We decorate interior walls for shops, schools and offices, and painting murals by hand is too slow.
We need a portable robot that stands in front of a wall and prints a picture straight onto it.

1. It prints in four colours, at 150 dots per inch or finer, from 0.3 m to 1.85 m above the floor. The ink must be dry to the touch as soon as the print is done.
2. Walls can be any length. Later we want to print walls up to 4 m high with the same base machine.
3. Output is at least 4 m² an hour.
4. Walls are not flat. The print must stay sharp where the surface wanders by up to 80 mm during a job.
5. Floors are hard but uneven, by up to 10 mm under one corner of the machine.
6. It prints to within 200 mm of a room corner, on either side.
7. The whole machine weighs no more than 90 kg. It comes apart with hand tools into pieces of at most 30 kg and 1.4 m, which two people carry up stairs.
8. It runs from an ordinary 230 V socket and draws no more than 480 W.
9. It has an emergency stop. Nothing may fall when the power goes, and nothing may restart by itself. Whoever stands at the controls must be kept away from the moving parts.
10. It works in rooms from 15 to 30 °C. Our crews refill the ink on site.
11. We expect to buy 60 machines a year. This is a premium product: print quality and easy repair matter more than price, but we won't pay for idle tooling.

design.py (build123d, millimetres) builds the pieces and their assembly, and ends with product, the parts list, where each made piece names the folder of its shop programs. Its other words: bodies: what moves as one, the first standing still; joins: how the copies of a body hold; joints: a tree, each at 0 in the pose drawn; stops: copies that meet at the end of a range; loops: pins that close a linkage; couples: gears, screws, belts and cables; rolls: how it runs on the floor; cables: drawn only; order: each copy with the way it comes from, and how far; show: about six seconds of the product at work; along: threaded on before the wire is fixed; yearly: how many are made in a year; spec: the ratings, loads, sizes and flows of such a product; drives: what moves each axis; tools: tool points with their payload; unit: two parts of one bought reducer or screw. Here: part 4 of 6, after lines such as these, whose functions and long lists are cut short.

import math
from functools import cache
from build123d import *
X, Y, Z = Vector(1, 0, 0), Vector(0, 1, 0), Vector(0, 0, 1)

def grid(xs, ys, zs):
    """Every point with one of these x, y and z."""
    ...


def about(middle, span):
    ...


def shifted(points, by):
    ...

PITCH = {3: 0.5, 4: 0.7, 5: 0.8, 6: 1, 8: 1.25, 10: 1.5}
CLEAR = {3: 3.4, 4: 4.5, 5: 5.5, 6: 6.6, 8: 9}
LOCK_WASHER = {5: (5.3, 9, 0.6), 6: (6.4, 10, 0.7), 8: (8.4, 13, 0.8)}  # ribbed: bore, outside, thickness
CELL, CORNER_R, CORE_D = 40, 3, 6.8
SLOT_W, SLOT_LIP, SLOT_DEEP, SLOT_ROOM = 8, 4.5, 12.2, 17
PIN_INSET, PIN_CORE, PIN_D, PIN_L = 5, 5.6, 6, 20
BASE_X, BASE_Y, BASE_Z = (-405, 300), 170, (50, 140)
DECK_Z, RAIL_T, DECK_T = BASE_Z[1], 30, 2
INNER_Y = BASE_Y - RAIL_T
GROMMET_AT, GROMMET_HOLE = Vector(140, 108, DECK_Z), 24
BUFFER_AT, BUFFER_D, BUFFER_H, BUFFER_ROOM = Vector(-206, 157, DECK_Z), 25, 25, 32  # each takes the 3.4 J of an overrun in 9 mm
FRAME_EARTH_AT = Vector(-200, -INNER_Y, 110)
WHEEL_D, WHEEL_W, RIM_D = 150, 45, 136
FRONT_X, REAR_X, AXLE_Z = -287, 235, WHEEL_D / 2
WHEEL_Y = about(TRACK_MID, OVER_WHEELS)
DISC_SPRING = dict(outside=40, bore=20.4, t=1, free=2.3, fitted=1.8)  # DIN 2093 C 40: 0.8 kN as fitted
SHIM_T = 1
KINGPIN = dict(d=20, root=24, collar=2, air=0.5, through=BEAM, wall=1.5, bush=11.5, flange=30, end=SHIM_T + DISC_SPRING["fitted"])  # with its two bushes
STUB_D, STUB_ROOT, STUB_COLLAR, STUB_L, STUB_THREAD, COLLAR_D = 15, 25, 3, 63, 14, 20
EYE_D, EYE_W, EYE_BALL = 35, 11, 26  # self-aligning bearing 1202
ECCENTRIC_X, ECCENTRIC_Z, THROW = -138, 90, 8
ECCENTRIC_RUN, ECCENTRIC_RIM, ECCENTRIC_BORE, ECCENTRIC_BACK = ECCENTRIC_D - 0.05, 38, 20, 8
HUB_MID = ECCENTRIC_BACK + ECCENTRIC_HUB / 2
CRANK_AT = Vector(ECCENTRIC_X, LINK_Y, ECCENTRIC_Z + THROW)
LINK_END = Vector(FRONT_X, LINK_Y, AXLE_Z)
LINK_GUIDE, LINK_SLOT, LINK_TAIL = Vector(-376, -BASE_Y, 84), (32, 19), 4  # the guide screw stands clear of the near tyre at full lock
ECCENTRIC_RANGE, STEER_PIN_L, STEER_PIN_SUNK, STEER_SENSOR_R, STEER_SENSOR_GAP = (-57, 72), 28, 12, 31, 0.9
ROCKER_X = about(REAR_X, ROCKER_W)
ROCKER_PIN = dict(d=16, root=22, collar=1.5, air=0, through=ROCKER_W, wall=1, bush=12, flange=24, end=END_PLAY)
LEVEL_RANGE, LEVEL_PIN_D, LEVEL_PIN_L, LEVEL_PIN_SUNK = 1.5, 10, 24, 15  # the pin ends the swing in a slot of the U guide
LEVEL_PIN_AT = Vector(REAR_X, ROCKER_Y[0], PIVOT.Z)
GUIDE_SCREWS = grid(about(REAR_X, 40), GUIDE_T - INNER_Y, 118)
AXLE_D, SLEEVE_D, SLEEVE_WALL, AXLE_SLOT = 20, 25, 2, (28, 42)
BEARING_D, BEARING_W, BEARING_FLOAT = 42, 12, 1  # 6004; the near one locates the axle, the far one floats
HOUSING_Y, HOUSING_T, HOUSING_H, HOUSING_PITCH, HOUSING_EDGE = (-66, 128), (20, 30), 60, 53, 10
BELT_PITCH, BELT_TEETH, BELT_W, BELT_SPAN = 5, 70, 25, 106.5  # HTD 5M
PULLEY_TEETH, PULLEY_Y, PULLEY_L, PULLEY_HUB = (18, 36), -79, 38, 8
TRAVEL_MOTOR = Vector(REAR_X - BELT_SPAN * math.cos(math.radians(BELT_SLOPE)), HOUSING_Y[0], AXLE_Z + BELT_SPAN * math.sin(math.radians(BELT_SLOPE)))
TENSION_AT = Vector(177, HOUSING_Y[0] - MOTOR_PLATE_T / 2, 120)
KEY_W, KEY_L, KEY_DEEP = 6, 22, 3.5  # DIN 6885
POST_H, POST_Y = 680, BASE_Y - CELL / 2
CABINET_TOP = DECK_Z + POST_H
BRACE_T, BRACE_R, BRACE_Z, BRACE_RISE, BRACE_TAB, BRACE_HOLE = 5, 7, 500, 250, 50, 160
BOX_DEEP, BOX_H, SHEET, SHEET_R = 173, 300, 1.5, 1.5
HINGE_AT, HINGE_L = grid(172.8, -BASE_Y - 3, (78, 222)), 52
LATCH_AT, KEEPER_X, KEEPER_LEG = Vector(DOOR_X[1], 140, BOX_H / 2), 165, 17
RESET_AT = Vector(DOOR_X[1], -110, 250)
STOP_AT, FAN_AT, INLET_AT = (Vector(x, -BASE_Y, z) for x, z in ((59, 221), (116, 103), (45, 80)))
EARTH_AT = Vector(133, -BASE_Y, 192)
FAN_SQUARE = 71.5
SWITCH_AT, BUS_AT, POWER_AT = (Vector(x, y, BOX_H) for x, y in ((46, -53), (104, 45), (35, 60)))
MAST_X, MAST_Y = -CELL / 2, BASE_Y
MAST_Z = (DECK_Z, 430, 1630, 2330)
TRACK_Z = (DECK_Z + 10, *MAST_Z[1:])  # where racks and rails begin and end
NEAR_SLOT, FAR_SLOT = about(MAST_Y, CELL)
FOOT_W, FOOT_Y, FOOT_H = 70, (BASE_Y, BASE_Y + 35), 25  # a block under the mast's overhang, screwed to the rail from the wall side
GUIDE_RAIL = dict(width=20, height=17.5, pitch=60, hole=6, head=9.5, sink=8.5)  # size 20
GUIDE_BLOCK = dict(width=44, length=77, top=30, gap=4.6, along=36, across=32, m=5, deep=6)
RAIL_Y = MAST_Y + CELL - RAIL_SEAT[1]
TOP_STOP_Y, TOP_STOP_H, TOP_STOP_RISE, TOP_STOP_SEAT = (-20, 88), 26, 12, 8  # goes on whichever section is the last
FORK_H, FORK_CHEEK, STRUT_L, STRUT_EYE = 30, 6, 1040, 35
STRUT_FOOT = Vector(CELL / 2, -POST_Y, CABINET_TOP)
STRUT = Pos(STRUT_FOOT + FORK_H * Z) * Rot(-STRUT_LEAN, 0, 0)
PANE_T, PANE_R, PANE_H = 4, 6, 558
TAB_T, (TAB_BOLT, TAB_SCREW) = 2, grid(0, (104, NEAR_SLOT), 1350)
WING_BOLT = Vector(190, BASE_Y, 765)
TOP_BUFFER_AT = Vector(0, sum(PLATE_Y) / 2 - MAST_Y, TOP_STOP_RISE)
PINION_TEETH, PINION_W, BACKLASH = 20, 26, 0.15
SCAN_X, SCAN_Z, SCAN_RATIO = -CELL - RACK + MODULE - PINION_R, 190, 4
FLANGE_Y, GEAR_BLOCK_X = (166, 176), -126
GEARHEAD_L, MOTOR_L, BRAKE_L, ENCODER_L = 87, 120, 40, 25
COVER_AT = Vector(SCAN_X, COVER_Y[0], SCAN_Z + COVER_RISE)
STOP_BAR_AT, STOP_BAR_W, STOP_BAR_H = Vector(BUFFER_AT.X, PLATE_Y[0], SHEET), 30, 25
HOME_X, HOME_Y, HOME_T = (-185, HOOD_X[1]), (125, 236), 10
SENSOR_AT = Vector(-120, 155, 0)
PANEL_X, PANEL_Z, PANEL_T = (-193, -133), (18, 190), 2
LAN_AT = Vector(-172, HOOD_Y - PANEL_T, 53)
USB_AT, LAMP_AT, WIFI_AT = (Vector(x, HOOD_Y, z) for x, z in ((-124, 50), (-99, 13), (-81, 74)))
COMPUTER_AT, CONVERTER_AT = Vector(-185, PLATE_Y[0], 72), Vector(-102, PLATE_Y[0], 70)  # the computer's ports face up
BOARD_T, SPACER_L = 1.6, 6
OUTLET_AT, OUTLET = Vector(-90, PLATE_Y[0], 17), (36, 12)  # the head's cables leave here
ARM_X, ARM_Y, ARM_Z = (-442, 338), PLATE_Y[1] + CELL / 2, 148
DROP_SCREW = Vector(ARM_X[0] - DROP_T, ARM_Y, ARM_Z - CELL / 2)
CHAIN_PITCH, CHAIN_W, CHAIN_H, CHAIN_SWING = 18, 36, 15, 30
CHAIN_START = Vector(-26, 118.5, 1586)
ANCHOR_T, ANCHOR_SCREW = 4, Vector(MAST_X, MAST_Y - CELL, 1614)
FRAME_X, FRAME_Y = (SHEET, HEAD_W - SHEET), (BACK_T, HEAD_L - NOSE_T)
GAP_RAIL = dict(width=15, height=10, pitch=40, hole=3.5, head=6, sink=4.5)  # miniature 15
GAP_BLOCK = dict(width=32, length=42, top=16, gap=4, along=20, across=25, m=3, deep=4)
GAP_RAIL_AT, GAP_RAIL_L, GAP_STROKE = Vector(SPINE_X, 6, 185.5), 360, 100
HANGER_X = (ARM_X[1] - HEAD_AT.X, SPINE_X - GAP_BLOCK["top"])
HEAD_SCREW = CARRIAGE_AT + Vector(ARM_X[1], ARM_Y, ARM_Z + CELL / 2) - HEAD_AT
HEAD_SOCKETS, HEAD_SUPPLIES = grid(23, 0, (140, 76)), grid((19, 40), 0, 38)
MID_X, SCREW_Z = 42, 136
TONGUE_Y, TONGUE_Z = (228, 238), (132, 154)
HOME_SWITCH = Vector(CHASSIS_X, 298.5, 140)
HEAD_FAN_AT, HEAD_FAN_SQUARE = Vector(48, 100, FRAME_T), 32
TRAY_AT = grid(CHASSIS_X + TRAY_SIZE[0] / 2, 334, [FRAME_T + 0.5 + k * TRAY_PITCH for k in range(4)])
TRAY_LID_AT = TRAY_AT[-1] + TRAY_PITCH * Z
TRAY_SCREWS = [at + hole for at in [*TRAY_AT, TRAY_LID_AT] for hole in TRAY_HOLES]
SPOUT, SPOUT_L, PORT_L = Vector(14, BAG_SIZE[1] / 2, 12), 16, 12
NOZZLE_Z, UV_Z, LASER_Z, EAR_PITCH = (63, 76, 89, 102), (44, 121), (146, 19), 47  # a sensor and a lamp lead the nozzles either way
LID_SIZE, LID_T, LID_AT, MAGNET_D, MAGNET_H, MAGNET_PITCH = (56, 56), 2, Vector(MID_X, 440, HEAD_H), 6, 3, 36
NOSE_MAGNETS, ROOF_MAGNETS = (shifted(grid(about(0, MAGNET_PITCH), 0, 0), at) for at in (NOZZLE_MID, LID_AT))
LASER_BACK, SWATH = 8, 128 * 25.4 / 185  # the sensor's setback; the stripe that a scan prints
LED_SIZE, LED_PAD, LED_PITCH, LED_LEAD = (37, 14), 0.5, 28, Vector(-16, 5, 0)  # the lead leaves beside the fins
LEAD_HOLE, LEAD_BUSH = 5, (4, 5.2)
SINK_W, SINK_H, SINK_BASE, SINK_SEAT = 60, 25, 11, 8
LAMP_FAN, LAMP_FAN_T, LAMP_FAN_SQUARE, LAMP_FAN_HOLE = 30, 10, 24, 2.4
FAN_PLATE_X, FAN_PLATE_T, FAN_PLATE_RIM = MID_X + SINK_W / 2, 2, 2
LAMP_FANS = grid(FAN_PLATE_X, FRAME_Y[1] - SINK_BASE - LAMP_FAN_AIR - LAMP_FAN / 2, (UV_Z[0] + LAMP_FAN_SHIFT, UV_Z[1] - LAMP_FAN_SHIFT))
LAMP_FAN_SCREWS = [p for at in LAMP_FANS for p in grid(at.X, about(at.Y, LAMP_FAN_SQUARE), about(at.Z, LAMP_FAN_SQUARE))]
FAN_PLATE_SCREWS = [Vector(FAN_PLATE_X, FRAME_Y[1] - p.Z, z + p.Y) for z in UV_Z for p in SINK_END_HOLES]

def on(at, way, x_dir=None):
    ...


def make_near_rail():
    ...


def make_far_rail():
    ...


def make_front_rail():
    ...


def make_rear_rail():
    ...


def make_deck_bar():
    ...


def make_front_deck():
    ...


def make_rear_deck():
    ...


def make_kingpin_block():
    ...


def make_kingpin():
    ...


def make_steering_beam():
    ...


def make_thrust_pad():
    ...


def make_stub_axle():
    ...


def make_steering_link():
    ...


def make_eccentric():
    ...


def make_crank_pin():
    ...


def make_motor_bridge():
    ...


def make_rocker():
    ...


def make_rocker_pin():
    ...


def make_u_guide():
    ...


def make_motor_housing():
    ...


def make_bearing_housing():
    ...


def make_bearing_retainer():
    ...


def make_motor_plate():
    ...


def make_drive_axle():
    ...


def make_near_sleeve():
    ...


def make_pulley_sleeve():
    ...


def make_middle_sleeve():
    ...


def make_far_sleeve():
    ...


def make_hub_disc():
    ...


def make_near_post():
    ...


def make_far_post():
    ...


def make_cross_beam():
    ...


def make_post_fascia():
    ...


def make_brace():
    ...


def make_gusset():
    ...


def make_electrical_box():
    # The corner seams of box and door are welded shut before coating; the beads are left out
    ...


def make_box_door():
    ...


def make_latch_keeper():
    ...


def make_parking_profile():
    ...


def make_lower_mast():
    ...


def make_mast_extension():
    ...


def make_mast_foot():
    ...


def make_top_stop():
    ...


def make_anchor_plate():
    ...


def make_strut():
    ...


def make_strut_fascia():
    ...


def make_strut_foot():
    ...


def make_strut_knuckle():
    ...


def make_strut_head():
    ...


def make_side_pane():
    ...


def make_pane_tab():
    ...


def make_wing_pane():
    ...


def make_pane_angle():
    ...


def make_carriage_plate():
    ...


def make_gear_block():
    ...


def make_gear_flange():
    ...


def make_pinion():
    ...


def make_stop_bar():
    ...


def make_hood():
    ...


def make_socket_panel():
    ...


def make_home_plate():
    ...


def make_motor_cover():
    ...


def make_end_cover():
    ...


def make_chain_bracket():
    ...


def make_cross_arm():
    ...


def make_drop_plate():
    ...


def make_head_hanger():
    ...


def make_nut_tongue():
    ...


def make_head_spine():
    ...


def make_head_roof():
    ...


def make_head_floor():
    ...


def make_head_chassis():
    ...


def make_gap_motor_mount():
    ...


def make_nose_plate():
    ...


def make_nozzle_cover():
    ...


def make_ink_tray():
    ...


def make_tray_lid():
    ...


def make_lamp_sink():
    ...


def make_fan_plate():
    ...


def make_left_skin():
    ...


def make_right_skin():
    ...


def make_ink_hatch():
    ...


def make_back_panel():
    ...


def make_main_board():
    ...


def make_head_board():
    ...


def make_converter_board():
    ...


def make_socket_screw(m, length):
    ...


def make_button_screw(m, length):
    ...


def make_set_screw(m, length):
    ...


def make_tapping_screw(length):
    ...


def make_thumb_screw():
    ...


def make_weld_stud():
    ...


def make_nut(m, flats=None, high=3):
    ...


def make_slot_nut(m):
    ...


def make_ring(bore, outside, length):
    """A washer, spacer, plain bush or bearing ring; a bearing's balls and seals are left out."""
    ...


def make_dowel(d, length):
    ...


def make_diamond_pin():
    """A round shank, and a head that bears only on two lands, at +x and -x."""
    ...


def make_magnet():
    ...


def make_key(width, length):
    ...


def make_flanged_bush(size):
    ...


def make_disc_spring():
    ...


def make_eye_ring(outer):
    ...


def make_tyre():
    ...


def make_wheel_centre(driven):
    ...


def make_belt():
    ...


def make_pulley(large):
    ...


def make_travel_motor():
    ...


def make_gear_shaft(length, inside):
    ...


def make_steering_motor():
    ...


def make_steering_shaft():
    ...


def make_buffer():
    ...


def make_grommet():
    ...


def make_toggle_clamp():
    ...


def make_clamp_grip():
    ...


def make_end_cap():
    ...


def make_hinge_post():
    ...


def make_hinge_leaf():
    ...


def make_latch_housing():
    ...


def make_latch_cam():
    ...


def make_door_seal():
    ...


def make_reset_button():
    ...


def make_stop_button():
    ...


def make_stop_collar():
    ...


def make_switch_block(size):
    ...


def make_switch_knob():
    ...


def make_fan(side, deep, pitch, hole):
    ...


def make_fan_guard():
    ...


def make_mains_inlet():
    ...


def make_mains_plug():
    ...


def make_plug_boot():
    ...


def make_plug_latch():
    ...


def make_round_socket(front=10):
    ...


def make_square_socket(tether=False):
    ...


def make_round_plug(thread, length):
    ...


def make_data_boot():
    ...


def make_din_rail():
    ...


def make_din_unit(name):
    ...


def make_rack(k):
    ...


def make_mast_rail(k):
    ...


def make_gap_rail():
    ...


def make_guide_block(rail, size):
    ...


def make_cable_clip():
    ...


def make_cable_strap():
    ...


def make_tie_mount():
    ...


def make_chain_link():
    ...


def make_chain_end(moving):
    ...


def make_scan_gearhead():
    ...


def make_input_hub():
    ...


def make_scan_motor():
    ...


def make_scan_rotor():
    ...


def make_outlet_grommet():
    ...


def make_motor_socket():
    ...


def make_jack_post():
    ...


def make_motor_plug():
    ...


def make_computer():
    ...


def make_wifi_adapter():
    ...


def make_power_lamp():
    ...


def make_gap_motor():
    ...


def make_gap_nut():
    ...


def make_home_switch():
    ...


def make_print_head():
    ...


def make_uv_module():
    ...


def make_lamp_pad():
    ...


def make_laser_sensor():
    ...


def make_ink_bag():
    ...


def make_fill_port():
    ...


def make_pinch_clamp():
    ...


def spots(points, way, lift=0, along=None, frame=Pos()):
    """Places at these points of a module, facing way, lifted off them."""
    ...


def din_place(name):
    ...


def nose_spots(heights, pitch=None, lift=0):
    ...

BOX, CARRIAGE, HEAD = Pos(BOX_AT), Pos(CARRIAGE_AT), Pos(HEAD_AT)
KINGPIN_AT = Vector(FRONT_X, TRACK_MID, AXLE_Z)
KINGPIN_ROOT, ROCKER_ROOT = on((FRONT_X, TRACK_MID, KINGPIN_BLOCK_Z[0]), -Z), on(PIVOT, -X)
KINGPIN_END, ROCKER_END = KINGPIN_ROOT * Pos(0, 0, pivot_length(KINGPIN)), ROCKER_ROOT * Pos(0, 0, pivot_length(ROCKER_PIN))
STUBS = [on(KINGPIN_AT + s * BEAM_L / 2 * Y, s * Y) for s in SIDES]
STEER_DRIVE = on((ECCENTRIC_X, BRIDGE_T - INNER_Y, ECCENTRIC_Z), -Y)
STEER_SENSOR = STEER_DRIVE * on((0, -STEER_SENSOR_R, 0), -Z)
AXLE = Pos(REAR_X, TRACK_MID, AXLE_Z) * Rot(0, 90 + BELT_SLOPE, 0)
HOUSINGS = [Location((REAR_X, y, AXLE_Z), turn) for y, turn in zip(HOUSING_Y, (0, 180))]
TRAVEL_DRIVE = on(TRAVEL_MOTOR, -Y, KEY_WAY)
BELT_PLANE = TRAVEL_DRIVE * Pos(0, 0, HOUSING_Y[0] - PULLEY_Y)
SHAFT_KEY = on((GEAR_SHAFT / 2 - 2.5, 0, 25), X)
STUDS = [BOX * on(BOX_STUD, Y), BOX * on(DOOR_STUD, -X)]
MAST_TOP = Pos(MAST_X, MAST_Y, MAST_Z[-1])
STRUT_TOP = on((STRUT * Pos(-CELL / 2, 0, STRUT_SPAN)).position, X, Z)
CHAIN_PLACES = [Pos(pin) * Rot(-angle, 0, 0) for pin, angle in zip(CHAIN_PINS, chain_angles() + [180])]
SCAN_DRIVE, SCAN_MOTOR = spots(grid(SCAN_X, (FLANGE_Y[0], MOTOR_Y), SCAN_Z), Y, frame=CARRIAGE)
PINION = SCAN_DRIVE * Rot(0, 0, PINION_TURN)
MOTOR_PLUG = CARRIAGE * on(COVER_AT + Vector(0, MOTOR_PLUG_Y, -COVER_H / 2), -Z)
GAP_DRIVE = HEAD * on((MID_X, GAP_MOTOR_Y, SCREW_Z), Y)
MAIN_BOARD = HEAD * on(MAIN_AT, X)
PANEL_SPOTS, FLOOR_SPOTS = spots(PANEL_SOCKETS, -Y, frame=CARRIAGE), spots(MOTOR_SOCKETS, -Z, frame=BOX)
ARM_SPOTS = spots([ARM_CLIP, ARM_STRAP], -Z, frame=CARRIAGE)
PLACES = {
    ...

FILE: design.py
    "UV lamp screw": spots(grid(about(MID_X, LED_PITCH), FRAME_Y[1], UV_Z), Y, 5 + LED_PAD, frame=HEAD),
    "Lamp fan": spots(LAMP_FANS, X, -LAMP_FAN_T, frame=HEAD),
    "Lamp fan screw": spots(LAMP_FAN_SCREWS, X, FAN_PLATE_T, frame=HEAD),
    "Fan plate screw, thread lock": spots(FAN_PLATE_SCREWS, X, FAN_PLATE_T, frame=HEAD),
    "Laser spacer": nose_spots(LASER_Z, EAR_PITCH),
    "Laser sensor": nose_spots(LASER_Z, lift=LASER_BACK),
    "Laser screw": nose_spots(LASER_Z, EAR_PITCH, LASER_BACK + 24),
    "Cover magnet": spots(NOSE_MAGNETS, Y, -MAGNET_H, frame=HEAD) + spots(ROOF_MAGNETS, Z, -MAGNET_H, frame=HEAD),
    "Ink tray": spots(TRAY_AT, Z, frame=HEAD),
    "Tray screw": spots(TRAY_SCREWS, X, SHEET, frame=HEAD),
    "Ink bag": spots(TRAY_AT, Z, frame=HEAD),
    "Pinch clamp": spots(shifted(TRAY_AT, SPOUT), Y, 5, Z, HEAD),
    "Fill port": spots(shifted(TRAY_AT, SPOUT + (SPOUT_L - 4) * Y), Z, frame=HEAD),
}

if __name__ == "__main__":
    assembly = Compound(children=[
        Pos() * make_near_rail(),  # Near rail-1
        Pos() * make_far_rail(),  # Far rail-1
        Pos() * make_front_rail(),  # Front rail-1
        Pos() * make_rear_rail(),  # Rear rail-1
        *[at * make_socket_screw(8, 40) for at in PLACES["Corner screw"]],  # Corner screw
        *[at * make_deck_bar() for at in PLACES["Deck bar"]],  # Deck bar
        *[at * make_dowel(6, 20) for at in PLACES["Bar dowel"]],  # Bar dowel
        *[at * make_socket_screw(6, 35) for at in PLACES["Bar screw"]],  # Bar screw
        Pos(DECK_Z * Z) * make_front_deck(),  # Front deck-1
        Pos(DECK_Z * Z) * make_rear_deck(),  # Rear deck-1
        *[at * make_button_screw(5, 10) for at in PLACES["Deck screw"]],  # Deck screw
        Pos(GROMMET_AT) * make_grommet(),  # Grommet-1
        Pos(BUFFER_AT) * make_buffer(),  # Buffer-1
        on(FRAME_EARTH_AT, Y) * make_ring(4.3, 8, 0.5),  # Frame earth washer-1
        on(FRAME_EARTH_AT + 0.5 * Y, Y) * make_button_screw(4, 8),  # Frame earth screw-1
        *[at * make_toggle_clamp() for at in PLACES["Toggle clamp"]],  # Toggle clamp
        *[at * make_clamp_grip() for at in PLACES["Clamp grip"]],  # Clamp grip
        *[at * make_button_screw(4, 8) for at in PLACES["Clamp screw"]],  # Clamp screw
        Pos() * make_kingpin_block(),  # Kingpin block-1
        *[at * make_socket_screw(8, 40) for at in PLACES["Kingpin block screw"]],  # Kingpin block screw
        KINGPIN_ROOT * make_kingpin(),  # Kingpin-1
        KINGPIN_END * Pos(0, 0, -KINGPIN["end"]) * make_ring(20, 28, SHIM_T),  # Kingpin shim-1
        KINGPIN_END * Pos(0, 0, -DISC_SPRING["fitted"]) * make_disc_spring(),  # Kingpin spring-1
        Pos(KINGPIN_AT) * make_steering_beam(),  # Steering beam-1
        *[at * make_thrust_pad() for at in PLACES["Thrust pad"]],  # Thrust pad
        *[at * make_flanged_bush(KINGPIN) for at in PLACES["Kingpin bush"]],  # Kingpin bush
        *[at * make_stub_axle() for at in PLACES["Stub axle"]],  # Stub axle
        on(LINK_END, -Y) * make_eye_ring(False),  # Axle eye inner-1
        on(CRANK_AT, -Y) * make_eye_ring(False),  # Crank eye inner-1
        *[at * make_eye_ring(True) for at in PLACES["Eye outer"]],  # Eye outer
        Pos(CRANK_AT) * make_steering_link(),  # Steering link-1
        on(LINK_GUIDE, -Y) * make_ring(6.2, 10, 13.5),  # Guide sleeve-1
        on(LINK_GUIDE - 13.5 * Y, -Y) * make_ring(6.4, 24, 1.5),  # Guide washer-1
        on(LINK_GUIDE - 15 * Y, -Y) * make_button_screw(6, 25),  # Guide screw-1
        STUBS[0] * Pos(0, 0, STUB_COLLAR + EYE_W) * make_ring(15.1, 20, 4.5),  # Near spacer-1
        STUBS[1] * Pos(0, 0, STUB_COLLAR) * make_ring(15.1, 20, 15.5),  # Far spacer-1
        *[at * make_ring(15.1, 20, 27) for at in PLACES["Wheel spacer"]],  # Wheel spacer
        *[at * make_ring(15, 20.4, 9) for at in PLACES["Wheel bearing inner"]],  # Wheel bearing inner
        *[at * make_ring(21, 32, 9) for at in PLACES["Wheel bearing outer"]],  # Wheel bearing outer
        *[at * make_wheel_centre(False) for at in PLACES["Free wheel"]],  # Free wheel
        *[at * make_tyre() for at in PLACES["Free tyre"]],  # Free tyre
        *[at * make_ring(6.4, 18, 1.6) for at in PLACES["Stub washer"]],  # Stub washer
        *[at * make_ring(*LOCK_WASHER[6]) for at in PLACES["Stub lock washer"]],  # Stub lock washer
        *[at * make_socket_screw(6, 12) for at in PLACES["Stub screw"]],  # Stub screw
        on((ECCENTRIC_X, -INNER_Y, ECCENTRIC_Z), -Y) * make_ring(30, 36, 30),  # Eccentric bush-1
        STEER_DRIVE * Pos(0, 0, ECCENTRIC_BACK) * make_eccentric(),  # Eccentric-1
        STEER_DRIVE * on((0, 19.5, HUB_MID), Y) * make_set_screw(5, 16),  # Eccentric screw-1
        STEER_DRIVE * on((0, STEER_PIN_SUNK - ECCENTRIC_RIM / 2, HUB_MID), -Y) * make_dowel(PIN_D, STEER_PIN_L),  # Steering stop pin-1
        on(CRANK_AT + (EYE_W / 2 + 1.5) * Y, -Y) * make_crank_pin(),  # Crank pin-1
        on(CRANK_AT - EYE_W / 2 * Y, -Y) * make_ring(6.4, 18, 1.6),  # Crank washer-1
        on(CRANK_AT - (EYE_W / 2 + 1.6) * Y, -Y) * make_ring(*LOCK_WASHER[6]),  # Crank lock washer-1
        on(CRANK_AT - (EYE_W / 2 + 2.3) * Y, -Y) * make_button_screw(6, 25),  # Crank screw-1
        Pos(STEER_DRIVE.position) * make_motor_bridge(),  # Motor bridge-1
        *[at * make_socket_screw(5, 30) for at in PLACES["Bridge screw"]],  # Bridge screw
        STEER_DRIVE * make_steering_motor(),  # Steering motor-1
        STEER_DRIVE * make_steering_shaft(),  # Steering shaft-1
        *[at * make_button_screw(3, 10) for at in PLACES["Steering motor screw"]],  # Steering motor screw
        STEER_SENSOR * Pos(0, 0, STEER_SENSOR_GAP + PIN_D / 2 - HUB_MID) * make_dowel(8, 30),  # Steering sensor-1
        *[at * make_nut(8, 13) for at in PLACES["Steering sensor nut"]],  # Steering sensor nut
        Pos() * make_rocker(),  # Rocker-1
        *[at * make_flanged_bush(ROCKER_PIN) for at in PLACES["Rocker bush"]],  # Rocker bush
        ROCKER_ROOT * make_rocker_pin(),  # Rocker pin-1
        ROCKER_END * make_ring(8.4, 24, 2),  # Pivot washer-1
        ROCKER_END * Pos(0, 0, 2) * make_ring(*LOCK_WASHER[8]),  # Pivot lock washer-1
        ROCKER_END * Pos(0, 0, 2.8) * make_socket_screw(8, 16),  # Pivot screw-1
        on(LEVEL_PIN_AT + LEVEL_PIN_SUNK * Y, -Y) * make_dowel(LEVEL_PIN_D, LEVEL_PIN_L),  # Rocker stop pin-1
        Pos(REAR_X, -INNER_Y, GUIDE_SCREWS[0].Z) * make_u_guide(),  # U guide-1
        *[at * make_socket_screw(5, 25) for at in PLACES["U guide screw"]],  # U guide screw
        HOUSINGS[0] * make_motor_housing(),  # Motor housing-1
        HOUSINGS[1] * make_bearing_housing(),  # Bearing housing-1
        *[at * make_socket_screw(6, 30) for at in PLACES["Housing screw"]],  # Housing screw
        *[at * make_ring(27.6, BEARING_D, BEARING_W) for at in PLACES["Axle bearing outer"]],  # Axle bearing outer
        *[at * make_ring(AXLE_D, 27, BEARING_W) for at in PLACES["Axle bearing inner"]],  # Axle bearing inner
        Pos(REAR_X, HOUSING_Y[1], AXLE_Z) * make_bearing_retainer(),  # Bearing retainer-1
        *[at * make_button_screw(5, 12) for at in PLACES["Retainer screw"]],  # Retainer screw
        HOUSINGS[0] * make_motor_plate(),  # Motor plate-1
        *[at * make_button_screw(5, 20) for at in PLACES["Motor plate screw"]],  # Motor plate screw
        on((ROCKER_X[0] - 30, TENSION_AT.Y, TENSION_AT.Z), -X) * make_button_screw(5, 30),  # Tension screw-1
        on(TRAVEL_MOTOR, -Y) * make_travel_motor(),  # Travel motor-1
        *[at * make_button_screw(5, 16) for at in PLACES["Travel motor screw"]],  # Travel motor screw
        TRAVEL_DRIVE * make_gear_shaft(41, 15),  # Travel shaft-1
        TRAVEL_DRIVE * SHAFT_KEY * make_key(4, 20),  # Travel key-1
        BELT_PLANE * make_pulley(0),  # Motor pulley-1
        BELT_PLANE * on((0, 11, 4), Y) * make_set_screw(4, 5),  # Pulley screw-1
        BELT_PLANE * Pos(BELT_SPAN, 0, 0) * make_pulley(1),  # Axle pulley-1
        BELT_PLANE * Pos(0, 0, (PULLEY_HUB + PULLEY_L) / 2) * make_belt(),  # Belt-1
        AXLE * make_drive_axle(),  # Drive axle-1
        *[at * make_key(KEY_W, KEY_L) for at in PLACES["Axle key"]],  # Axle key
        on((REAR_X, WHEEL_Y[0] + WHEEL_W, AXLE_Z), Y) * make_near_sleeve(),  # Near sleeve-1
        on((REAR_X, PULLEY_Y, AXLE_Z), Y) * make_pulley_sleeve(),  # Pulley sleeve-1
        on((REAR_X, HOUSING_Y[0] + BEARING_W, AXLE_Z), Y) * make_middle_sleeve(),  # Middle sleeve-1
        on((REAR_X, HOUSING_Y[1] - BEARING_FLOAT, AXLE_Z), Y) * make_far_sleeve(),  # Far sleeve-1
        *[at * make_wheel_centre(True) for at in PLACES["Drive wheel"]],  # Drive wheel
        *[at * make_tyre() for at in PLACES["Drive tyre"]],  # Drive tyre
        *[at * make_hub_disc() for at in PLACES["Hub disc"]],  # Hub disc
        *[at * make_ring(*LOCK_WASHER[8]) for at in PLACES["Hub lock washer"]],  # Hub lock washer
        *[at * make_button_screw(8, 20) for at in PLACES["Hub screw"]],  # Hub screw
        Pos(CELL, -POST_Y, DECK_Z) * make_near_post(),  # Near post-1
        Location((CELL, POST_Y, DECK_Z), 180) * make_far_post(),  # Far post-1
        *[at * make_cross_beam() for at in PLACES["Cross beam"]],  # Cross beam
        *[at * make_socket_screw(8, 45) for at in PLACES["Frame screw"]],  # Frame screw
        on((CELL, -BASE_Y, DECK_Z + POST_H / 2), -Y) * make_post_fascia(),  # Post fascia-1
        Pos(CELL, 0, BRACE_Z) * make_brace(),  # Brace-1
        *[at * make_button_screw(8, 16) for at in PLACES["Brace screw"]],  # Brace screw
        *[at * make_slot_nut(8) for at in PLACES["Brace nut"]],  # Brace nut
        *[at * make_gusset() for at in PLACES["Gusset"]],  # Gusset
        *[at * make_button_screw(8, 14) for at in PLACES["Gusset screw"]],  # Gusset screw
        *[at * make_slot_nut(8) for at in PLACES["Gusset nut"]],  # Gusset nut
        *[at * make_dowel(8, 20) for at in PLACES["Gusset dowel"]],  # Gusset dowel
        *[at * make_socket_screw(8, 16) for at in PLACES["Cabinet screw"]],  # Cabinet screw
        *[at * make_end_cap() for at in PLACES["End cap"]],  # End cap
        BOX * make_electrical_box(),  # Electrical box-1
        BOX * make_box_door(),  # Box door-1
        BOX * make_door_seal(),  # Door seal-1
        BOX * Pos(KEEPER_X + SHEET, BASE_Y - SHEET, LATCH_AT.Z) * make_latch_keeper(),  # Latch keeper-1
        *[at * make_ring(6.4, 11, 0.7) for at in PLACES["Box washer"]],  # Box washer
        *[at * make_button_screw(6, 12) for at in PLACES["Box screw"]],  # Box screw
        *[at * make_slot_nut(6) for at in PLACES["Box nut"]],  # Box nut
        *[at * make_hinge_post() for at in PLACES["Hinge post"]],  # Hinge post
        *[at * make_dowel(3, HINGE_L) for at in PLACES["Hinge pin"]],  # Hinge pin
        *[at * make_hinge_leaf() for at in PLACES["Hinge leaf"]],  # Hinge leaf
        BOX * on(LATCH_AT, X) * make_latch_housing(),  # Latch housing-1
        BOX * on(LATCH_AT, X) * make_latch_cam(),  # Latch cam-1
        BOX * on(LATCH_AT - SHEET * X, -X) * make_nut(20, 24),  # Latch nut-1
        BOX * on(STOP_AT, -Y) * make_stop_button(),  # Stop button-1
        BOX * on(STOP_AT, -Y) * make_stop_collar(),  # Stop collar-1
        BOX * on(STOP_AT, -Y) * make_switch_block((30, 42, 42)),  # Stop contacts-1
        BOX * on(RESET_AT, X) * make_reset_button(),  # Reset button-1
        BOX * on(RESET_AT, X) * make_switch_block((30, 42, 28)),  # Reset contacts-1
        BOX * Pos(SWITCH_AT) * make_switch_knob(),  # Main switch knob-1
        BOX * Pos(SWITCH_AT) * make_switch_block((44, 44, 45)),  # Main switch-1
        BOX * on(FAN_AT + SHEET * Y, Y) * make_fan(80, 25, FAN_SQUARE, CLEAR[4]),  # Box fan-1
        BOX * on(FAN_AT, -Y) * make_fan_guard(),  # Fan guard-1
        *[at * make_button_screw(4, 35) for at in PLACES["Fan screw"]],  # Fan screw
        *[at * make_nut(4) for at in PLACES["Fan nut"]],  # Fan nut
        BOX * on(EARTH_AT, -Y) * make_button_screw(4, 12),  # Earth screw-1
        BOX * on(EARTH_AT + SHEET * Y, Y) * make_ring(4.3, 8, 0.5),  # Earth washer-1
        BOX * on(EARTH_AT + (SHEET + 0.5) * Y, Y) * make_nut(4),  # Earth nut-1
        STUDS[0] * make_weld_stud(),  # Box stud-1
        STUDS[0] * Pos(0, 0, 1) * make_ring(4.3, 8, 0.5),  # Box stud washer-1
        STUDS[0] * Pos(0, 0, 1.5) * make_nut(4),  # Box stud nut-1
        STUDS[1] * make_weld_stud(),  # Door stud-1
        STUDS[1] * Pos(0, 0, 1) * make_ring(4.3, 8, 0.5),  # Door stud washer-1
        STUDS[1] * Pos(0, 0, 1.5) * make_nut(4),  # Door stud nut-1
        BOX * on(INLET_AT, -Y) * make_mains_inlet(),  # Mains inlet-1
        BOX * on(INLET_AT, -Y) * make_mains_plug(),  # Mains plug-1
        BOX * on(INLET_AT, -Y) * make_plug_boot(),  # Plug boot-1
        BOX * on(INLET_AT, -Y) * make_plug_latch(),  # Plug latch-1
        *[at * make_tapping_screw(9.5) for at in PLACES["Inlet screw"]],  # Inlet screw
        BOX * Pos(BUS_AT) * make_round_socket(),  # Bus socket-1
        BOX * on(BUS_AT - SHEET * Z, -Z) * make_nut(12, 15),  # Bus socket nut-1
        BOX * Pos(BUS_AT) * make_round_plug(12, 45),  # Bus plug-1
        BOX * Pos(POWER_AT) * make_square_socket(),  # Power socket-1
        BOX * on(POWER_AT - SHEET * Z, -Z) * make_nut(20, 24),  # Power socket nut-1
        BOX * Pos(POWER_AT) * make_round_plug(20, 62),  # Power plug-1
        FLOOR_SPOTS[0] * make_round_socket(),  # Steering socket-1
        FLOOR_SPOTS[1] * make_round_socket(),  # Travel socket-1
        FLOOR_SPOTS[2] * make_round_socket(),  # Sensor socket-1
        *[at * make_nut(12, 15) for at in PLACES["Platform socket nut"]],  # Platform socket nut
        FLOOR_SPOTS[0] * make_round_plug(12, 40),  # Steering plug-1
        FLOOR_SPOTS[1] * make_round_plug(12, 40),  # Travel plug-1
        FLOOR_SPOTS[2] * make_round_plug(12, 40),  # Sensor plug-1
        *[at * make_din_rail() for at in PLACES["Mounting rail"]],  # Mounting rail
        *[at * make_button_screw(5, 8) for at in PLACES["Mounting rail screw"]],  # Mounting rail screw
        *[at * make_nut(5) for at in PLACES["Mounting rail nut"]],  # Mounting rail nut
        din_place("Drive supply") * make_din_unit("Drive supply"),  # Drive supply-1
        din_place("Logic supply") * make_din_unit("Logic supply"),  # Logic supply-1
        din_place("Travel driver") * make_din_unit("Travel driver"),  # Travel driver-1
        din_place("Steering driver") * make_din_unit("Steering driver"),  # Steering driver-1
        din_place("Breaker") * make_din_unit("Breaker"),  # Breaker-1
        din_place("Contactor") * make_din_unit("Contactor"),  # Contactor-1
        din_place("Terminal row") * make_din_unit("Terminal row"),  # Terminal row-1
        din_place("Braking chopper") * make_din_unit("Braking chopper"),  # Braking chopper-1
        din_place("Safety relay") * make_din_unit("Safety relay"),  # Safety relay-1
        Pos(MAST_X, MAST_Y, MAST_Z[0]) * make_parking_profile(),  # Parking profile-1
        Pos(MAST_X, MAST_Y, MAST_Z[1]) * make_lower_mast(),  # Lower mast-1
        Pos(MAST_X, MAST_Y, MAST_Z[2]) * make_mast_extension(),  # Mast extension-1
        Pos(-CELL, FAR_SLOT, TRACK_Z[0]) * make_rack(0),  # Parking rack-1
        on((MAST_X, RAIL_Y, TRACK_Z[0]), Y, Z) * make_mast_rail(0),  # Parking guide rail-1
        Pos(-CELL, FAR_SLOT, TRACK_Z[1]) * make_rack(1),  # Lower rack-1
        on((MAST_X, RAIL_Y, TRACK_Z[1]), Y, Z) * make_mast_rail(1),  # Lower guide rail-1
        Pos(-CELL, FAR_SLOT, TRACK_Z[2]) * make_rack(2),  # Upper rack-1
        on((MAST_X, RAIL_Y, TRACK_Z[2]), Y, Z) * make_mast_rail(2),  # Upper guide rail-1
        *[at * make_socket_screw(6, 35) for at in PLACES["Rack screw"]],  # Rack screw
        *[at * make_socket_screw(5, 18) for at in PLACES["Rail screw"]],  # Rail screw
        *[at * make_slot_nut(5) for at in PLACES["Rail nut"]],  # Rail nut
        MAST_TOP * make_top_stop(),  # Top stop-1
        MAST_TOP * on(TOP_BUFFER_AT, -Z) * make_buffer(),  # Top buffer-1
        MAST_TOP * Pos(0, 0, TOP_STOP_SEAT) * make_socket_screw(8, 25),  # Stop screw-1
        *[at * make_dowel(6, 20) for at in PLACES["Mast pin"]],  # Mast pin
        *[at * make_diamond_pin() for at in PLACES["Mast diamond pin"]],  # Mast diamond pin
        *[at * make_socket_screw(8, 40) for at in PLACES["Joint screw"]],  # Joint screw
        Pos() * make_mast_foot(),  # Mast foot-1
        on((MAST_X, FAR_SLOT, DECK_Z - FOOT_H + 8), -Z) * make_socket_screw(8, 35),  # Mast foot screw-1
        *[at * make_socket_screw(8, 45) for at in PLACES["Foot block screw"]],  # Foot block screw
        *[at * make_socket_screw(8, 35) for at in PLACES["Mast screw"]],  # Mast screw
        *[at * make_slot_nut(8) for at in PLACES["Mast nut"]],  # Mast nut
        *[at * make_cable_clip() for at in PLACES["Mast clip"]],  # Mast clip
        *[at * make_socket_screw(5, 12) for at in PLACES["Mast clip screw"]],  # Mast clip screw
        *[at * make_slot_nut(5) for at in PLACES["Mast clip nut"]],  # Mast clip nut
        Pos(STRUT_FOOT) * make_strut_foot(),  # Strut foot-1
        Pos(STRUT_FOOT + 8 * Z) * make_socket_screw(8, 20),  # Strut foot screw-1
        STRUT * on(FORK_H * Z, -Z) * make_strut_knuckle(),  # Strut knuckle-1
        STRUT * Pos(0, 0, FORK_H) * make_strut(),  # Strut-1
        STRUT * Pos(0, 0, FORK_H + STRUT_L) * make_strut_head(),  # Strut head-1
        STRUT * on((0, -CELL / 2, FORK_H + STRUT_L / 2), -Y) * make_strut_fascia(),  # Strut fascia-1
        STRUT * on((FORK_H - 8) * Z, -Z) * make_socket_screw(8, 25),  # Knuckle screw-1
        STRUT * Pos(0, 0, FORK_H + STRUT_L + 20) * make_socket_screw(8, 40),  # Strut head screw-1
        STRUT * on(CELL / 2 * X, X) * make_button_screw(6, 40),  # Strut pivot screw-1
        STRUT_TOP * Pos(0, 0, CELL) * make_socket_screw(8, 50),  # Strut screw-1
        STRUT_TOP * Pos(0, 0, -SLOT_LIP) * make_slot_nut(8),  # Strut nut-1
        Pos(CABINET_TOP * Z) * make_side_pane(),  # Side pane-1
        Pos(0, BASE_Y, CABINET_TOP) * make_wing_pane(),  # Wing pane-1
        *[at * make_button_screw(4, 12) for at in PLACES["Pane screw"]],  # Pane screw
        *[at * make_button_screw(4, 14) for at in PLACES["Wing pane screw"]],  # Wing pane screw
        *[at * make_ring(4.3, 12, 1) for at in PLACES["Pane washer"]],  # Pane washer
        *[at * make_slot_nut(4) for at in PLACES["Pane nut"]],  # Pane nut
        Pos(TAB_SCREW) * make_pane_tab(),  # Pane tab-1
        on(TAB_SCREW + TAB_T * X, X) * make_button_screw(4, 12),  # Tab screw-1
        on(TAB_SCREW - SLOT_LIP * X, X, Z) * make_slot_nut(4),  # Tab slot nut-1
        on(TAB_BOLT - PANE_T * X, -X) * make_button_screw(4, 10),  # Tab bolt-1
        on(TAB_BOLT + TAB_T * X, X) * make_nut(4),  # Tab nut-1
        on(WING_BOLT + (PANE_T + 1) * Y, Y) * make_button_screw(4, 12),  # Wing screw-1

        on(WING_BOLT - SHEET * Y, -Y) * make_nut(4),  # Wing nut-1
        *[at * make_pane_angle() for at in PLACES["Pane angle"]],  # Pane angle
        *[at * make_button_screw(6, 14) for at in PLACES["Angle screw"]],  # Angle screw
        *[at * make_slot_nut(6) for at in PLACES["Angle slot nut"]],  # Angle slot nut
        *[at * make_button_screw(4, 14) for at in PLACES["Angle bolt"]],  # Angle bolt
        *[at * make_nut(4) for at in PLACES["Angle nut"]],  # Angle nut
        Pos(CHAIN_START + CHAIN_H / 2 * Y) * make_anchor_plate(),  # Anchor plate-1
        on(ANCHOR_SCREW - ANCHOR_T * Y, -Y) * make_button_screw(5, 14),  # Anchor screw-1
        on(ANCHOR_SCREW + SLOT_LIP * Y, -Y, -Z) * make_slot_nut(5),  # Anchor nut-1
        CHAIN_PLACES[0] * make_chain_end(False),  # Chain fixed end-1
        *[at * make_button_screw(3, 5) for at in PLACES["Fixed end screw"]],  # Fixed end screw
        *[at * make_chain_link() for at in PLACES["Chain link"]],  # Chain link
        CHAIN_PLACES[-1] * make_chain_end(True),  # Chain moving end-1
        *[at * make_button_screw(3, 5) for at in PLACES["Moving end screw"]],  # Moving end screw
        CARRIAGE * make_carriage_plate(),  # Carriage plate-1
        *[at * make_guide_block(GUIDE_RAIL, GUIDE_BLOCK) for at in PLACES["Guide block"]],  # Guide block
        *[at * make_socket_screw(5, 12) for at in PLACES["Block screw"]],  # Block screw
        CARRIAGE * on(OUTLET_AT, Y) * make_outlet_grommet(),  # Outlet grommet-1
        CARRIAGE * Pos(GEAR_BLOCK_X, FLANGE_Y[1], SCAN_Z) * make_gear_block(),  # Gear block-1
        CARRIAGE * Pos(STOP_BAR_AT) * make_stop_bar(),  # Stop bar-1
        *[at * make_socket_screw(6, 20) for at in PLACES["Plate screw"]],  # Plate screw
        Pos(SCAN_DRIVE.position) * make_gear_flange(),  # Gear flange-1
        *[at * make_socket_screw(6, 25) for at in PLACES["Flange screw"]],  # Flange screw
        SCAN_DRIVE * make_scan_gearhead(),  # Scan gearhead-1
        *[at * make_socket_screw(5, 12) for at in PLACES["Gearhead screw"]],  # Gearhead screw
        PINION * make_gear_shaft(36.5, GEARHEAD_L - 24),  # Scan shaft-1
        SCAN_MOTOR * make_input_hub(),  # Input hub-1
        PINION * SHAFT_KEY * make_key(4, 20),  # Pinion key-1
        PINION * Pos(0, 0, 11) * make_pinion(),  # Pinion-1
        PINION * Pos(0, 0, 11 + PINION_W) * make_ring(5.3, 15, 1),  # Pinion washer-1
        PINION * Pos(0, 0, 12 + PINION_W) * make_ring(*LOCK_WASHER[5]),  # Pinion lock washer-1
        PINION * Pos(0, 0, 12.6 + PINION_W) * make_socket_screw(5, 12),  # Pinion screw-1
        SCAN_MOTOR * make_scan_motor(),  # Scan motor-1
        SCAN_MOTOR * make_scan_rotor(),  # Scan rotor-1
        SCAN_MOTOR * Pos(0, 0, -MOTOR_L - BRAKE_L) * make_ring(8.1, 54, BRAKE_L),  # Scan brake-1
        SCAN_MOTOR * Pos(0, 0, -MOTOR_L - BRAKE_L - ENCODER_L) * make_ring(8.1, 40, ENCODER_L),  # Scan encoder-1
        *[at * make_socket_screw(4, 12) for at in PLACES["Scan motor screw"]],  # Scan motor screw
        CARRIAGE * Pos(COVER_AT) * make_motor_cover(),  # Motor cover-1
        CARRIAGE * Pos(COVER_AT) * make_end_cover(),  # End cover-1
        *[at * make_button_screw(3, 8) for at in PLACES["Cover screw"]],  # Cover screw
        *[at * make_tapping_screw(6.5) for at in PLACES["End cover screw"]],  # End cover screw
        MOTOR_PLUG * make_motor_socket(),  # Motor socket-1
        *[at * make_jack_post() for at in PLACES["Jack post"]],  # Jack post
        MOTOR_PLUG * make_motor_plug(),  # Motor plug-1
        *[at * make_socket_screw(3, 6) for at in PLACES["Motor plug screw"]],  # Motor plug screw
        CARRIAGE * make_chain_bracket(),  # Chain bracket-1
        *[at * make_button_screw(4, 10) for at in PLACES["Bracket screw"]],  # Bracket screw
        *[at * make_nut(4) for at in PLACES["Bracket nut"]],  # Bracket nut
        CARRIAGE * make_hood(),  # Hood-1
        *[at * make_button_screw(4, 10) for at in PLACES["Hood screw"]],  # Hood screw
        *[at * make_button_screw(3, 6) for at in PLACES["Tie screw"]],  # Tie screw
        *[at * make_tie_mount() for at in PLACES["Tie mount"]],  # Tie mount
        CARRIAGE * make_home_plate(),  # Home plate-1
        *[at * make_button_screw(4, 16) for at in PLACES["Home plate screw"]],  # Home plate screw
        *[at * make_nut(4) for at in PLACES["Home plate nut"]],  # Home plate nut
        CARRIAGE * Pos(SENSOR_AT - HOME_T * Z) * make_dowel(8, 40),  # Home sensor-1
        CARRIAGE * Pos(SENSOR_AT + SHEET * Z) * make_nut(8, 13),  # Home sensor nut-1
        CARRIAGE * make_socket_panel(),  # Socket panel-1
        PANEL_SPOTS[0] * make_round_socket(),  # Chain bus socket-1
        PANEL_SPOTS[1] * make_round_socket(),  # Chain supply socket-1
        PANEL_SPOTS[2] * make_round_socket(),  # Motor supply socket-1
        PANEL_SPOTS[3] * make_round_socket(),  # Motor signal socket-1
        *[at * make_nut(12, 15) for at in PLACES["Panel socket nut"]],  # Panel socket nut
        PANEL_SPOTS[0] * make_round_plug(12, 40),  # Chain bus plug-1
        PANEL_SPOTS[1] * make_round_plug(12, 40),  # Chain supply plug-1
        PANEL_SPOTS[2] * make_round_plug(12, 30),  # Motor supply plug-1
        PANEL_SPOTS[3] * make_round_plug(12, 30),  # Motor signal plug-1
        CARRIAGE * on(LAN_AT, -Y) * make_square_socket(tether=True),  # Network socket-1
        CARRIAGE * on(LAN_AT + (PANEL_T + SHEET) * Y, Y) * make_nut(20, 24),  # Network socket nut-1
        CARRIAGE * on(LAN_AT, -Y) * make_round_plug(20, 20),  # Network cap-1
        CARRIAGE * on(USB_AT, -Y) * make_round_socket(1),  # USB socket-1
        CARRIAGE * on(LAMP_AT, -Y) * make_power_lamp(),  # Power lamp-1
        CARRIAGE * on(LAMP_AT + SHEET * Y, Y) * make_nut(8, 10, 2),  # Power lamp nut-1
        CARRIAGE * on(WIFI_AT, -Y) * make_wifi_adapter(),  # Wireless adapter-1
        CARRIAGE * on(COMPUTER_AT - SPACER_L * Y, -Y, Z) * make_computer(),  # Computer-1
        CARRIAGE * on(CONVERTER_AT - SPACER_L * Y, -Y) * make_converter_board(),  # Converter board-1
        *[at * make_ring(3.2, 6, 6) for at in PLACES["Board spacer"]],  # Board spacer
        *[at * make_socket_screw(3, 14) for at in PLACES["Board screw"]],  # Board screw
        CARRIAGE * on((ARM_X[0], ARM_Y, ARM_Z), X, Z) * make_cross_arm(),  # Cross arm-1
        *[at * make_socket_screw(8, 20) for at in PLACES["Arm screw"]],  # Arm screw
        *[at * make_slot_nut(8) for at in PLACES["Arm nut"]],  # Arm nut
        *[at * make_dowel(6, 20) for at in PLACES["Arm pin"]],  # Arm pin
        CARRIAGE * make_drop_plate(),  # Drop plate-1
        *[at * make_dowel(6, 20) for at in PLACES["Drop plate pin"]],  # Drop plate pin
        CARRIAGE * on(DROP_SCREW, -X) * make_socket_screw(8, 30),  # Drop plate screw-1
        ARM_SPOTS[0] * make_cable_clip(),  # Arm clip-1
        ARM_SPOTS[1] * make_cable_strap(),  # Arm strap-1
        *[at * make_socket_screw(5, 12) for at in PLACES["Arm clip screw"]],  # Arm clip screw
        *[at * make_slot_nut(5) for at in PLACES["Arm clip nut"]],  # Arm clip nut
        HEAD * make_head_hanger(),  # Head hanger-1
        HEAD * on((HANGER_X[1], HEAD_SCREW.Y, HEAD_SCREW.Z), X) * make_socket_screw(8, 30),  # Head screw-1
        *[at * make_guide_block(GAP_RAIL, GAP_BLOCK) for at in PLACES["Gap block"]],  # Gap block
        *[at * make_socket_screw(3, 12) for at in PLACES["Gap block screw"]],  # Gap block screw
        HEAD * make_nut_tongue(),  # Nut tongue-1
        *[at * make_socket_screw(4, 16) for at in PLACES["Tongue screw"]],  # Tongue screw
        HEAD * on((MID_X, TONGUE_Y[1], SCREW_Z), Y) * make_gap_nut(),  # Gap nut-1
        *[at * make_socket_screw(3, 12) for at in PLACES["Gap nut screw"]],  # Gap nut screw
        GAP_DRIVE * make_gap_motor(),  # Gap motor-1
        GAP_DRIVE * Pos(0, 0, -11.9) * make_dowel(8, 161.9),  # Lead screw-1
        HEAD * make_gap_motor_mount(),  # Gap motor mount-1
        *[at * make_button_screw(3, 12) for at in PLACES["Gap motor screw"]],  # Gap motor screw
        *[at * make_socket_screw(4, 12) for at in PLACES["Mount screw"]],  # Mount screw
        HEAD * on(GAP_RAIL_AT, -X) * make_gap_rail(),  # Gap rail-1
        *[at * make_socket_screw(3, 12) for at in PLACES["Gap rail screw"]],  # Gap rail screw
        HEAD * make_head_spine(),  # Head spine-1
        HEAD * make_head_roof(),  # Head roof-1
        HEAD * make_head_floor(),  # Head floor-1
        HEAD * make_head_chassis(),  # Head chassis-1
        HEAD * make_nose_plate(),  # Nose plate-1
        *[at * make_socket_screw(5, 25) for at in PLACES["Spine screw"]],  # Spine screw
        *[at * make_socket_screw(3, 12) for at in PLACES["Chassis screw"]],  # Chassis screw
        *[at * make_socket_screw(3, 12) for at in PLACES["Nose screw"]],  # Nose screw
        HEAD * make_left_skin(),  # Left skin-1
        HEAD * Pos(FRAME_X[1], 0, 0) * make_right_skin(),  # Right skin-1
        HEAD * Pos(FRAME_X[1], 0, 0) * make_ink_hatch(),  # Ink hatch-1
        HEAD * make_back_panel(),  # Back panel-1
        *[at * make_button_screw(3, 8) for at in PLACES["Skin screw"]],  # Skin screw
        *[at * make_thumb_screw() for at in PLACES["Hatch screw"]],  # Hatch screw
        *[at * make_button_screw(3, 8) for at in PLACES["Back panel screw"]],  # Back panel screw
        HEAD * on(HEAD_SOCKETS[0], -Y) * make_square_socket(),  # Data socket-1
        HEAD * on(HEAD_SOCKETS[1], -Y) * make_square_socket(),  # Head bus socket-1
        *[at * make_nut(20, 24) for at in PLACES["Head socket nut"]],  # Head socket nut
        HEAD * on(HEAD_SOCKETS[0], -Y) * make_round_plug(20, 34),  # Data plug-1
        HEAD * on(HEAD_SOCKETS[0], -Y) * make_data_boot(),  # Data plug boot-1
        HEAD * on(HEAD_SOCKETS[1], -Y) * make_round_plug(20, 34),  # Head plug-1
        *[at * make_round_socket() for at in PLACES["Supply socket"]],  # Supply socket
        *[at * make_nut(12, 15) for at in PLACES["Supply socket nut"]],  # Supply socket nut
        *[at * make_round_plug(12, 30) for at in PLACES["Supply plug"]],  # Supply plug
        HEAD * on(HOME_SWITCH, X) * make_home_switch(),  # Home switch-1
        *[at * make_socket_screw(3, 12) for at in PLACES["Home switch screw"]],  # Home switch screw
        MAIN_BOARD * make_main_board(),  # Main board-1
        *[at * make_ring(3.2, 6, 6) for at in PLACES["Main board spacer"]],  # Main board spacer
        *[at * make_socket_screw(3, 14) for at in PLACES["Main board screw"]],  # Main board screw
        *[at * make_head_board() for at in PLACES["Head board"]],  # Head board
        *[at * make_ring(3.2, 6, 10) for at in PLACES["Stack spacer"]],  # Stack spacer
        *[at * make_socket_screw(3, 16) for at in PLACES["Stack screw"]],  # Stack screw
        *[at * make_nut(3) for at in PLACES["Stack nut"]],  # Stack nut
        HEAD * Pos(HEAD_FAN_AT) * make_fan(40, 10, HEAD_FAN_SQUARE, CLEAR[3]),  # Head fan-1
        *[at * make_button_screw(3, 16) for at in PLACES["Head fan screw"]],  # Head fan screw
        *[at * make_print_head() for at in PLACES["Print head"]],  # Print head
        *[at * make_socket_screw(3, 10) for at in PLACES["Print head screw"]],  # Print head screw
        *[at * make_lamp_sink() for at in PLACES["Lamp sink"]],  # Lamp sink
        *[at * make_socket_screw(3, 16) for at in PLACES["Sink screw"]],  # Sink screw
        *[at * make_ring(*LEAD_BUSH, SINK_BASE) for at in PLACES["Lamp lead bush"]],  # Lamp lead bush
        *[at * make_lamp_pad() for at in PLACES["Lamp pad"]],  # Lamp pad
        *[at * make_uv_module() for at in PLACES["UV lamp"]],  # UV lamp
        *[at * make_socket_screw(3, 10) for at in PLACES["UV lamp screw"]],  # UV lamp screw
        HEAD * make_fan_plate(),  # Fan plate-1
        *[at * make_fan(LAMP_FAN, LAMP_FAN_T, LAMP_FAN_SQUARE, LAMP_FAN_HOLE) for at in PLACES["Lamp fan"]],  # Lamp fan
        *[at * make_tapping_screw(9.5) for at in PLACES["Lamp fan screw"]],  # Lamp fan screw
        *[at * make_button_screw(3, 8) for at in PLACES["Fan plate screw, thread lock"]],  # Fan plate screw, thread lock
        *[at * make_ring(3.2, 6, 8) for at in PLACES["Laser spacer"]],  # Laser spacer
        *[at * make_laser_sensor() for at in PLACES["Laser sensor"]],  # Laser sensor
        *[at * make_socket_screw(3, 40) for at in PLACES["Laser screw"]],  # Laser screw
        *[at * make_magnet() for at in PLACES["Cover magnet"]],  # Cover magnet
        HEAD * Pos(LID_AT) * make_nozzle_cover(),  # Nozzle cover-1
        *[at * make_ink_tray() for at in PLACES["Ink tray"]],  # Ink tray
        HEAD * Pos(TRAY_LID_AT) * make_tray_lid(),  # Tray lid-1
        *[at * make_button_screw(3, 8) for at in PLACES["Tray screw"]],  # Tray screw
        *[at * make_ink_bag() for at in PLACES["Ink bag"]],  # Ink bag
        *[at * make_pinch_clamp() for at in PLACES["Pinch clamp"]],  # Pinch clamp
        *[at * make_fill_port() for at in PLACES["Fill port"]],  # Fill port
    ])


# The product
def made(folder, material, finish):
    return {"folder": folder, "material": material, "finish": finish}


def unit(name, material, finish, grams, threads=None):
    return {"bought": name, "material": material, "finish": finish, "grams": grams, **({"threads": threads} if threads else {})}


def thread(male, d, zs, pitch=None):
    return [{"male": male, "d": d, "pitch": pitch or PITCH[d], "from": zs[0] * Z, "to": zs[1] * Z}]


def tapped(points, way, m, depth):
    return [{"male": False, "d": m, "pitch": PITCH[m], "from": p, "to": p + depth * way} for p in points]


def slot_nut(m, kind=""):
    return unit(f"T-slot nut for profile, slot 8, M{m}, steel{kind}", "mild steel", "zinc steel", 13, thread(False, m, (1.2, -6.4)))


def lock_washer(m):
    return unit(f"ribbed lock washer M{m}", "spring steel", "zinc steel", round(0.008 * m * m, 1))


def plug(d, coding, finish="nickel"):
    return unit(f"circular cable plug M{d}, {coding}", "brass", finish, 2 * d, thread(False, d, (5, 14), 1))


def round_socket(coding):
    return unit(f"circular panel socket M12, {coding}", "brass", "nickel", 15, thread(True, 12, (0, -12), 1) + thread(True, 12, (3, 13), 1))


def square_socket(coding, finish="black plastic"):
    return unit(f"circular panel socket M20 with square flange, {coding}", "PA6", finish, 20, thread(True, 20, (0, -16), 1) + thread(True, 20, (3, 13), 1))


def copies(*names):
    """All copies of these pieces; a name with a number stands for itself."""
    return [c for n in names for c in ([n] if n[-1].isdigit() or n[0] == "@" else [f"{n}-{k + 1}" for k in range(len(PLACES.get(n, [n])))])]


def some(name, *numbers):
    return [f"{name}-{k}" for k in numbers]


def joined(first, second, how):
    """Joins copies in pairs, or all of them to one."""
    first, second = (copies(v) if isinstance(v, str) else v for v in (first, second))
    return [[a, second[k * len(second) // len(first)], how] for k, a in enumerate(first)]


def put(names, way=None, travel=60):
    return {"put": copies(names) if isinstance(names, str) else copies(*names), **({"from": way, "travel": travel} if way else {})}


def drive_in(name, numbers=None, travel=60):
    """Steps that bring screws, nuts or pins in along their own axes."""
    ways = {}
    for k, at in enumerate(PLACES[name], 1):
        if not numbers or k in numbers:
            ways.setdefault(tuple(round(v, 4) + 0 for v in Plane(at).z_dir), []).append(f"{name}-{k}")
    return [put(names, way, travel) for way, names in ways.items()]


def aside(name, way, travel, *steps):
    """Builds a group on the bench and brings it in."""
    return [{"group": name, "steps": list(steps)}, put("@" + name, way, travel)]


AL, SHEET_AL, PROFILE, ANODISED = "aluminium 6061-T6", "aluminium 5052-H32", "aluminium 6063-T6", "anodised aluminium"
BRUSHED, TURNING = "brushed stainless steel", "free-cutting steel 11SMnPb30"
BOX_PAINT = "#b9bcb8 paint"
CLAMP_NAME = "vertical toggle clamp, 1 kN, flanged foot"
EYE_NAME = "self-aligning ball bearing 1202, 15 x 35 x 11"
FREE_WHEEL_NAME = "wheel 150 x 45, nylon centre, rubber tread, seats for 6002"
DRIVE_WHEEL_NAME = "drive wheel 150 x 45, nylon centre, rubber tread, bore 20 with keyway"
STEER_NAME = "stepper motor NEMA 17, 0.42 N m, 1.7 A, with planetary gearbox 50:1"
TRAVEL_NAME = "stepper motor NEMA 23, 0.8 N m, 2 A, with planetary gearbox 10:1"
SCAN_NAME = "brushless servo motor NEMA 23, 1.8 N m at 1000 rpm, 48 V 5 A, with CAN driver, spring brake 4 N m and encoder of 4000 counts with RS-422 output"
GEARHEAD_NAME = "planetary gearbox 56 mm, 4:1, with clamp hub for NEMA 23"
GAP_NAME = "stepper motor NEMA 17, 0.42 N m, with lead screw Tr8 x 2 and flanged nut"
GUIDE_NAME, GAP_GUIDE_NAME = "profile rail and carriage 20, standard, 17.8 kN", "profile rail and carriage miniature 15, standard, 360 long, 4.61 kN"
CHAIN_NAME = "energy chain 36 x 15, pitch 18, snap-open, with end brackets"
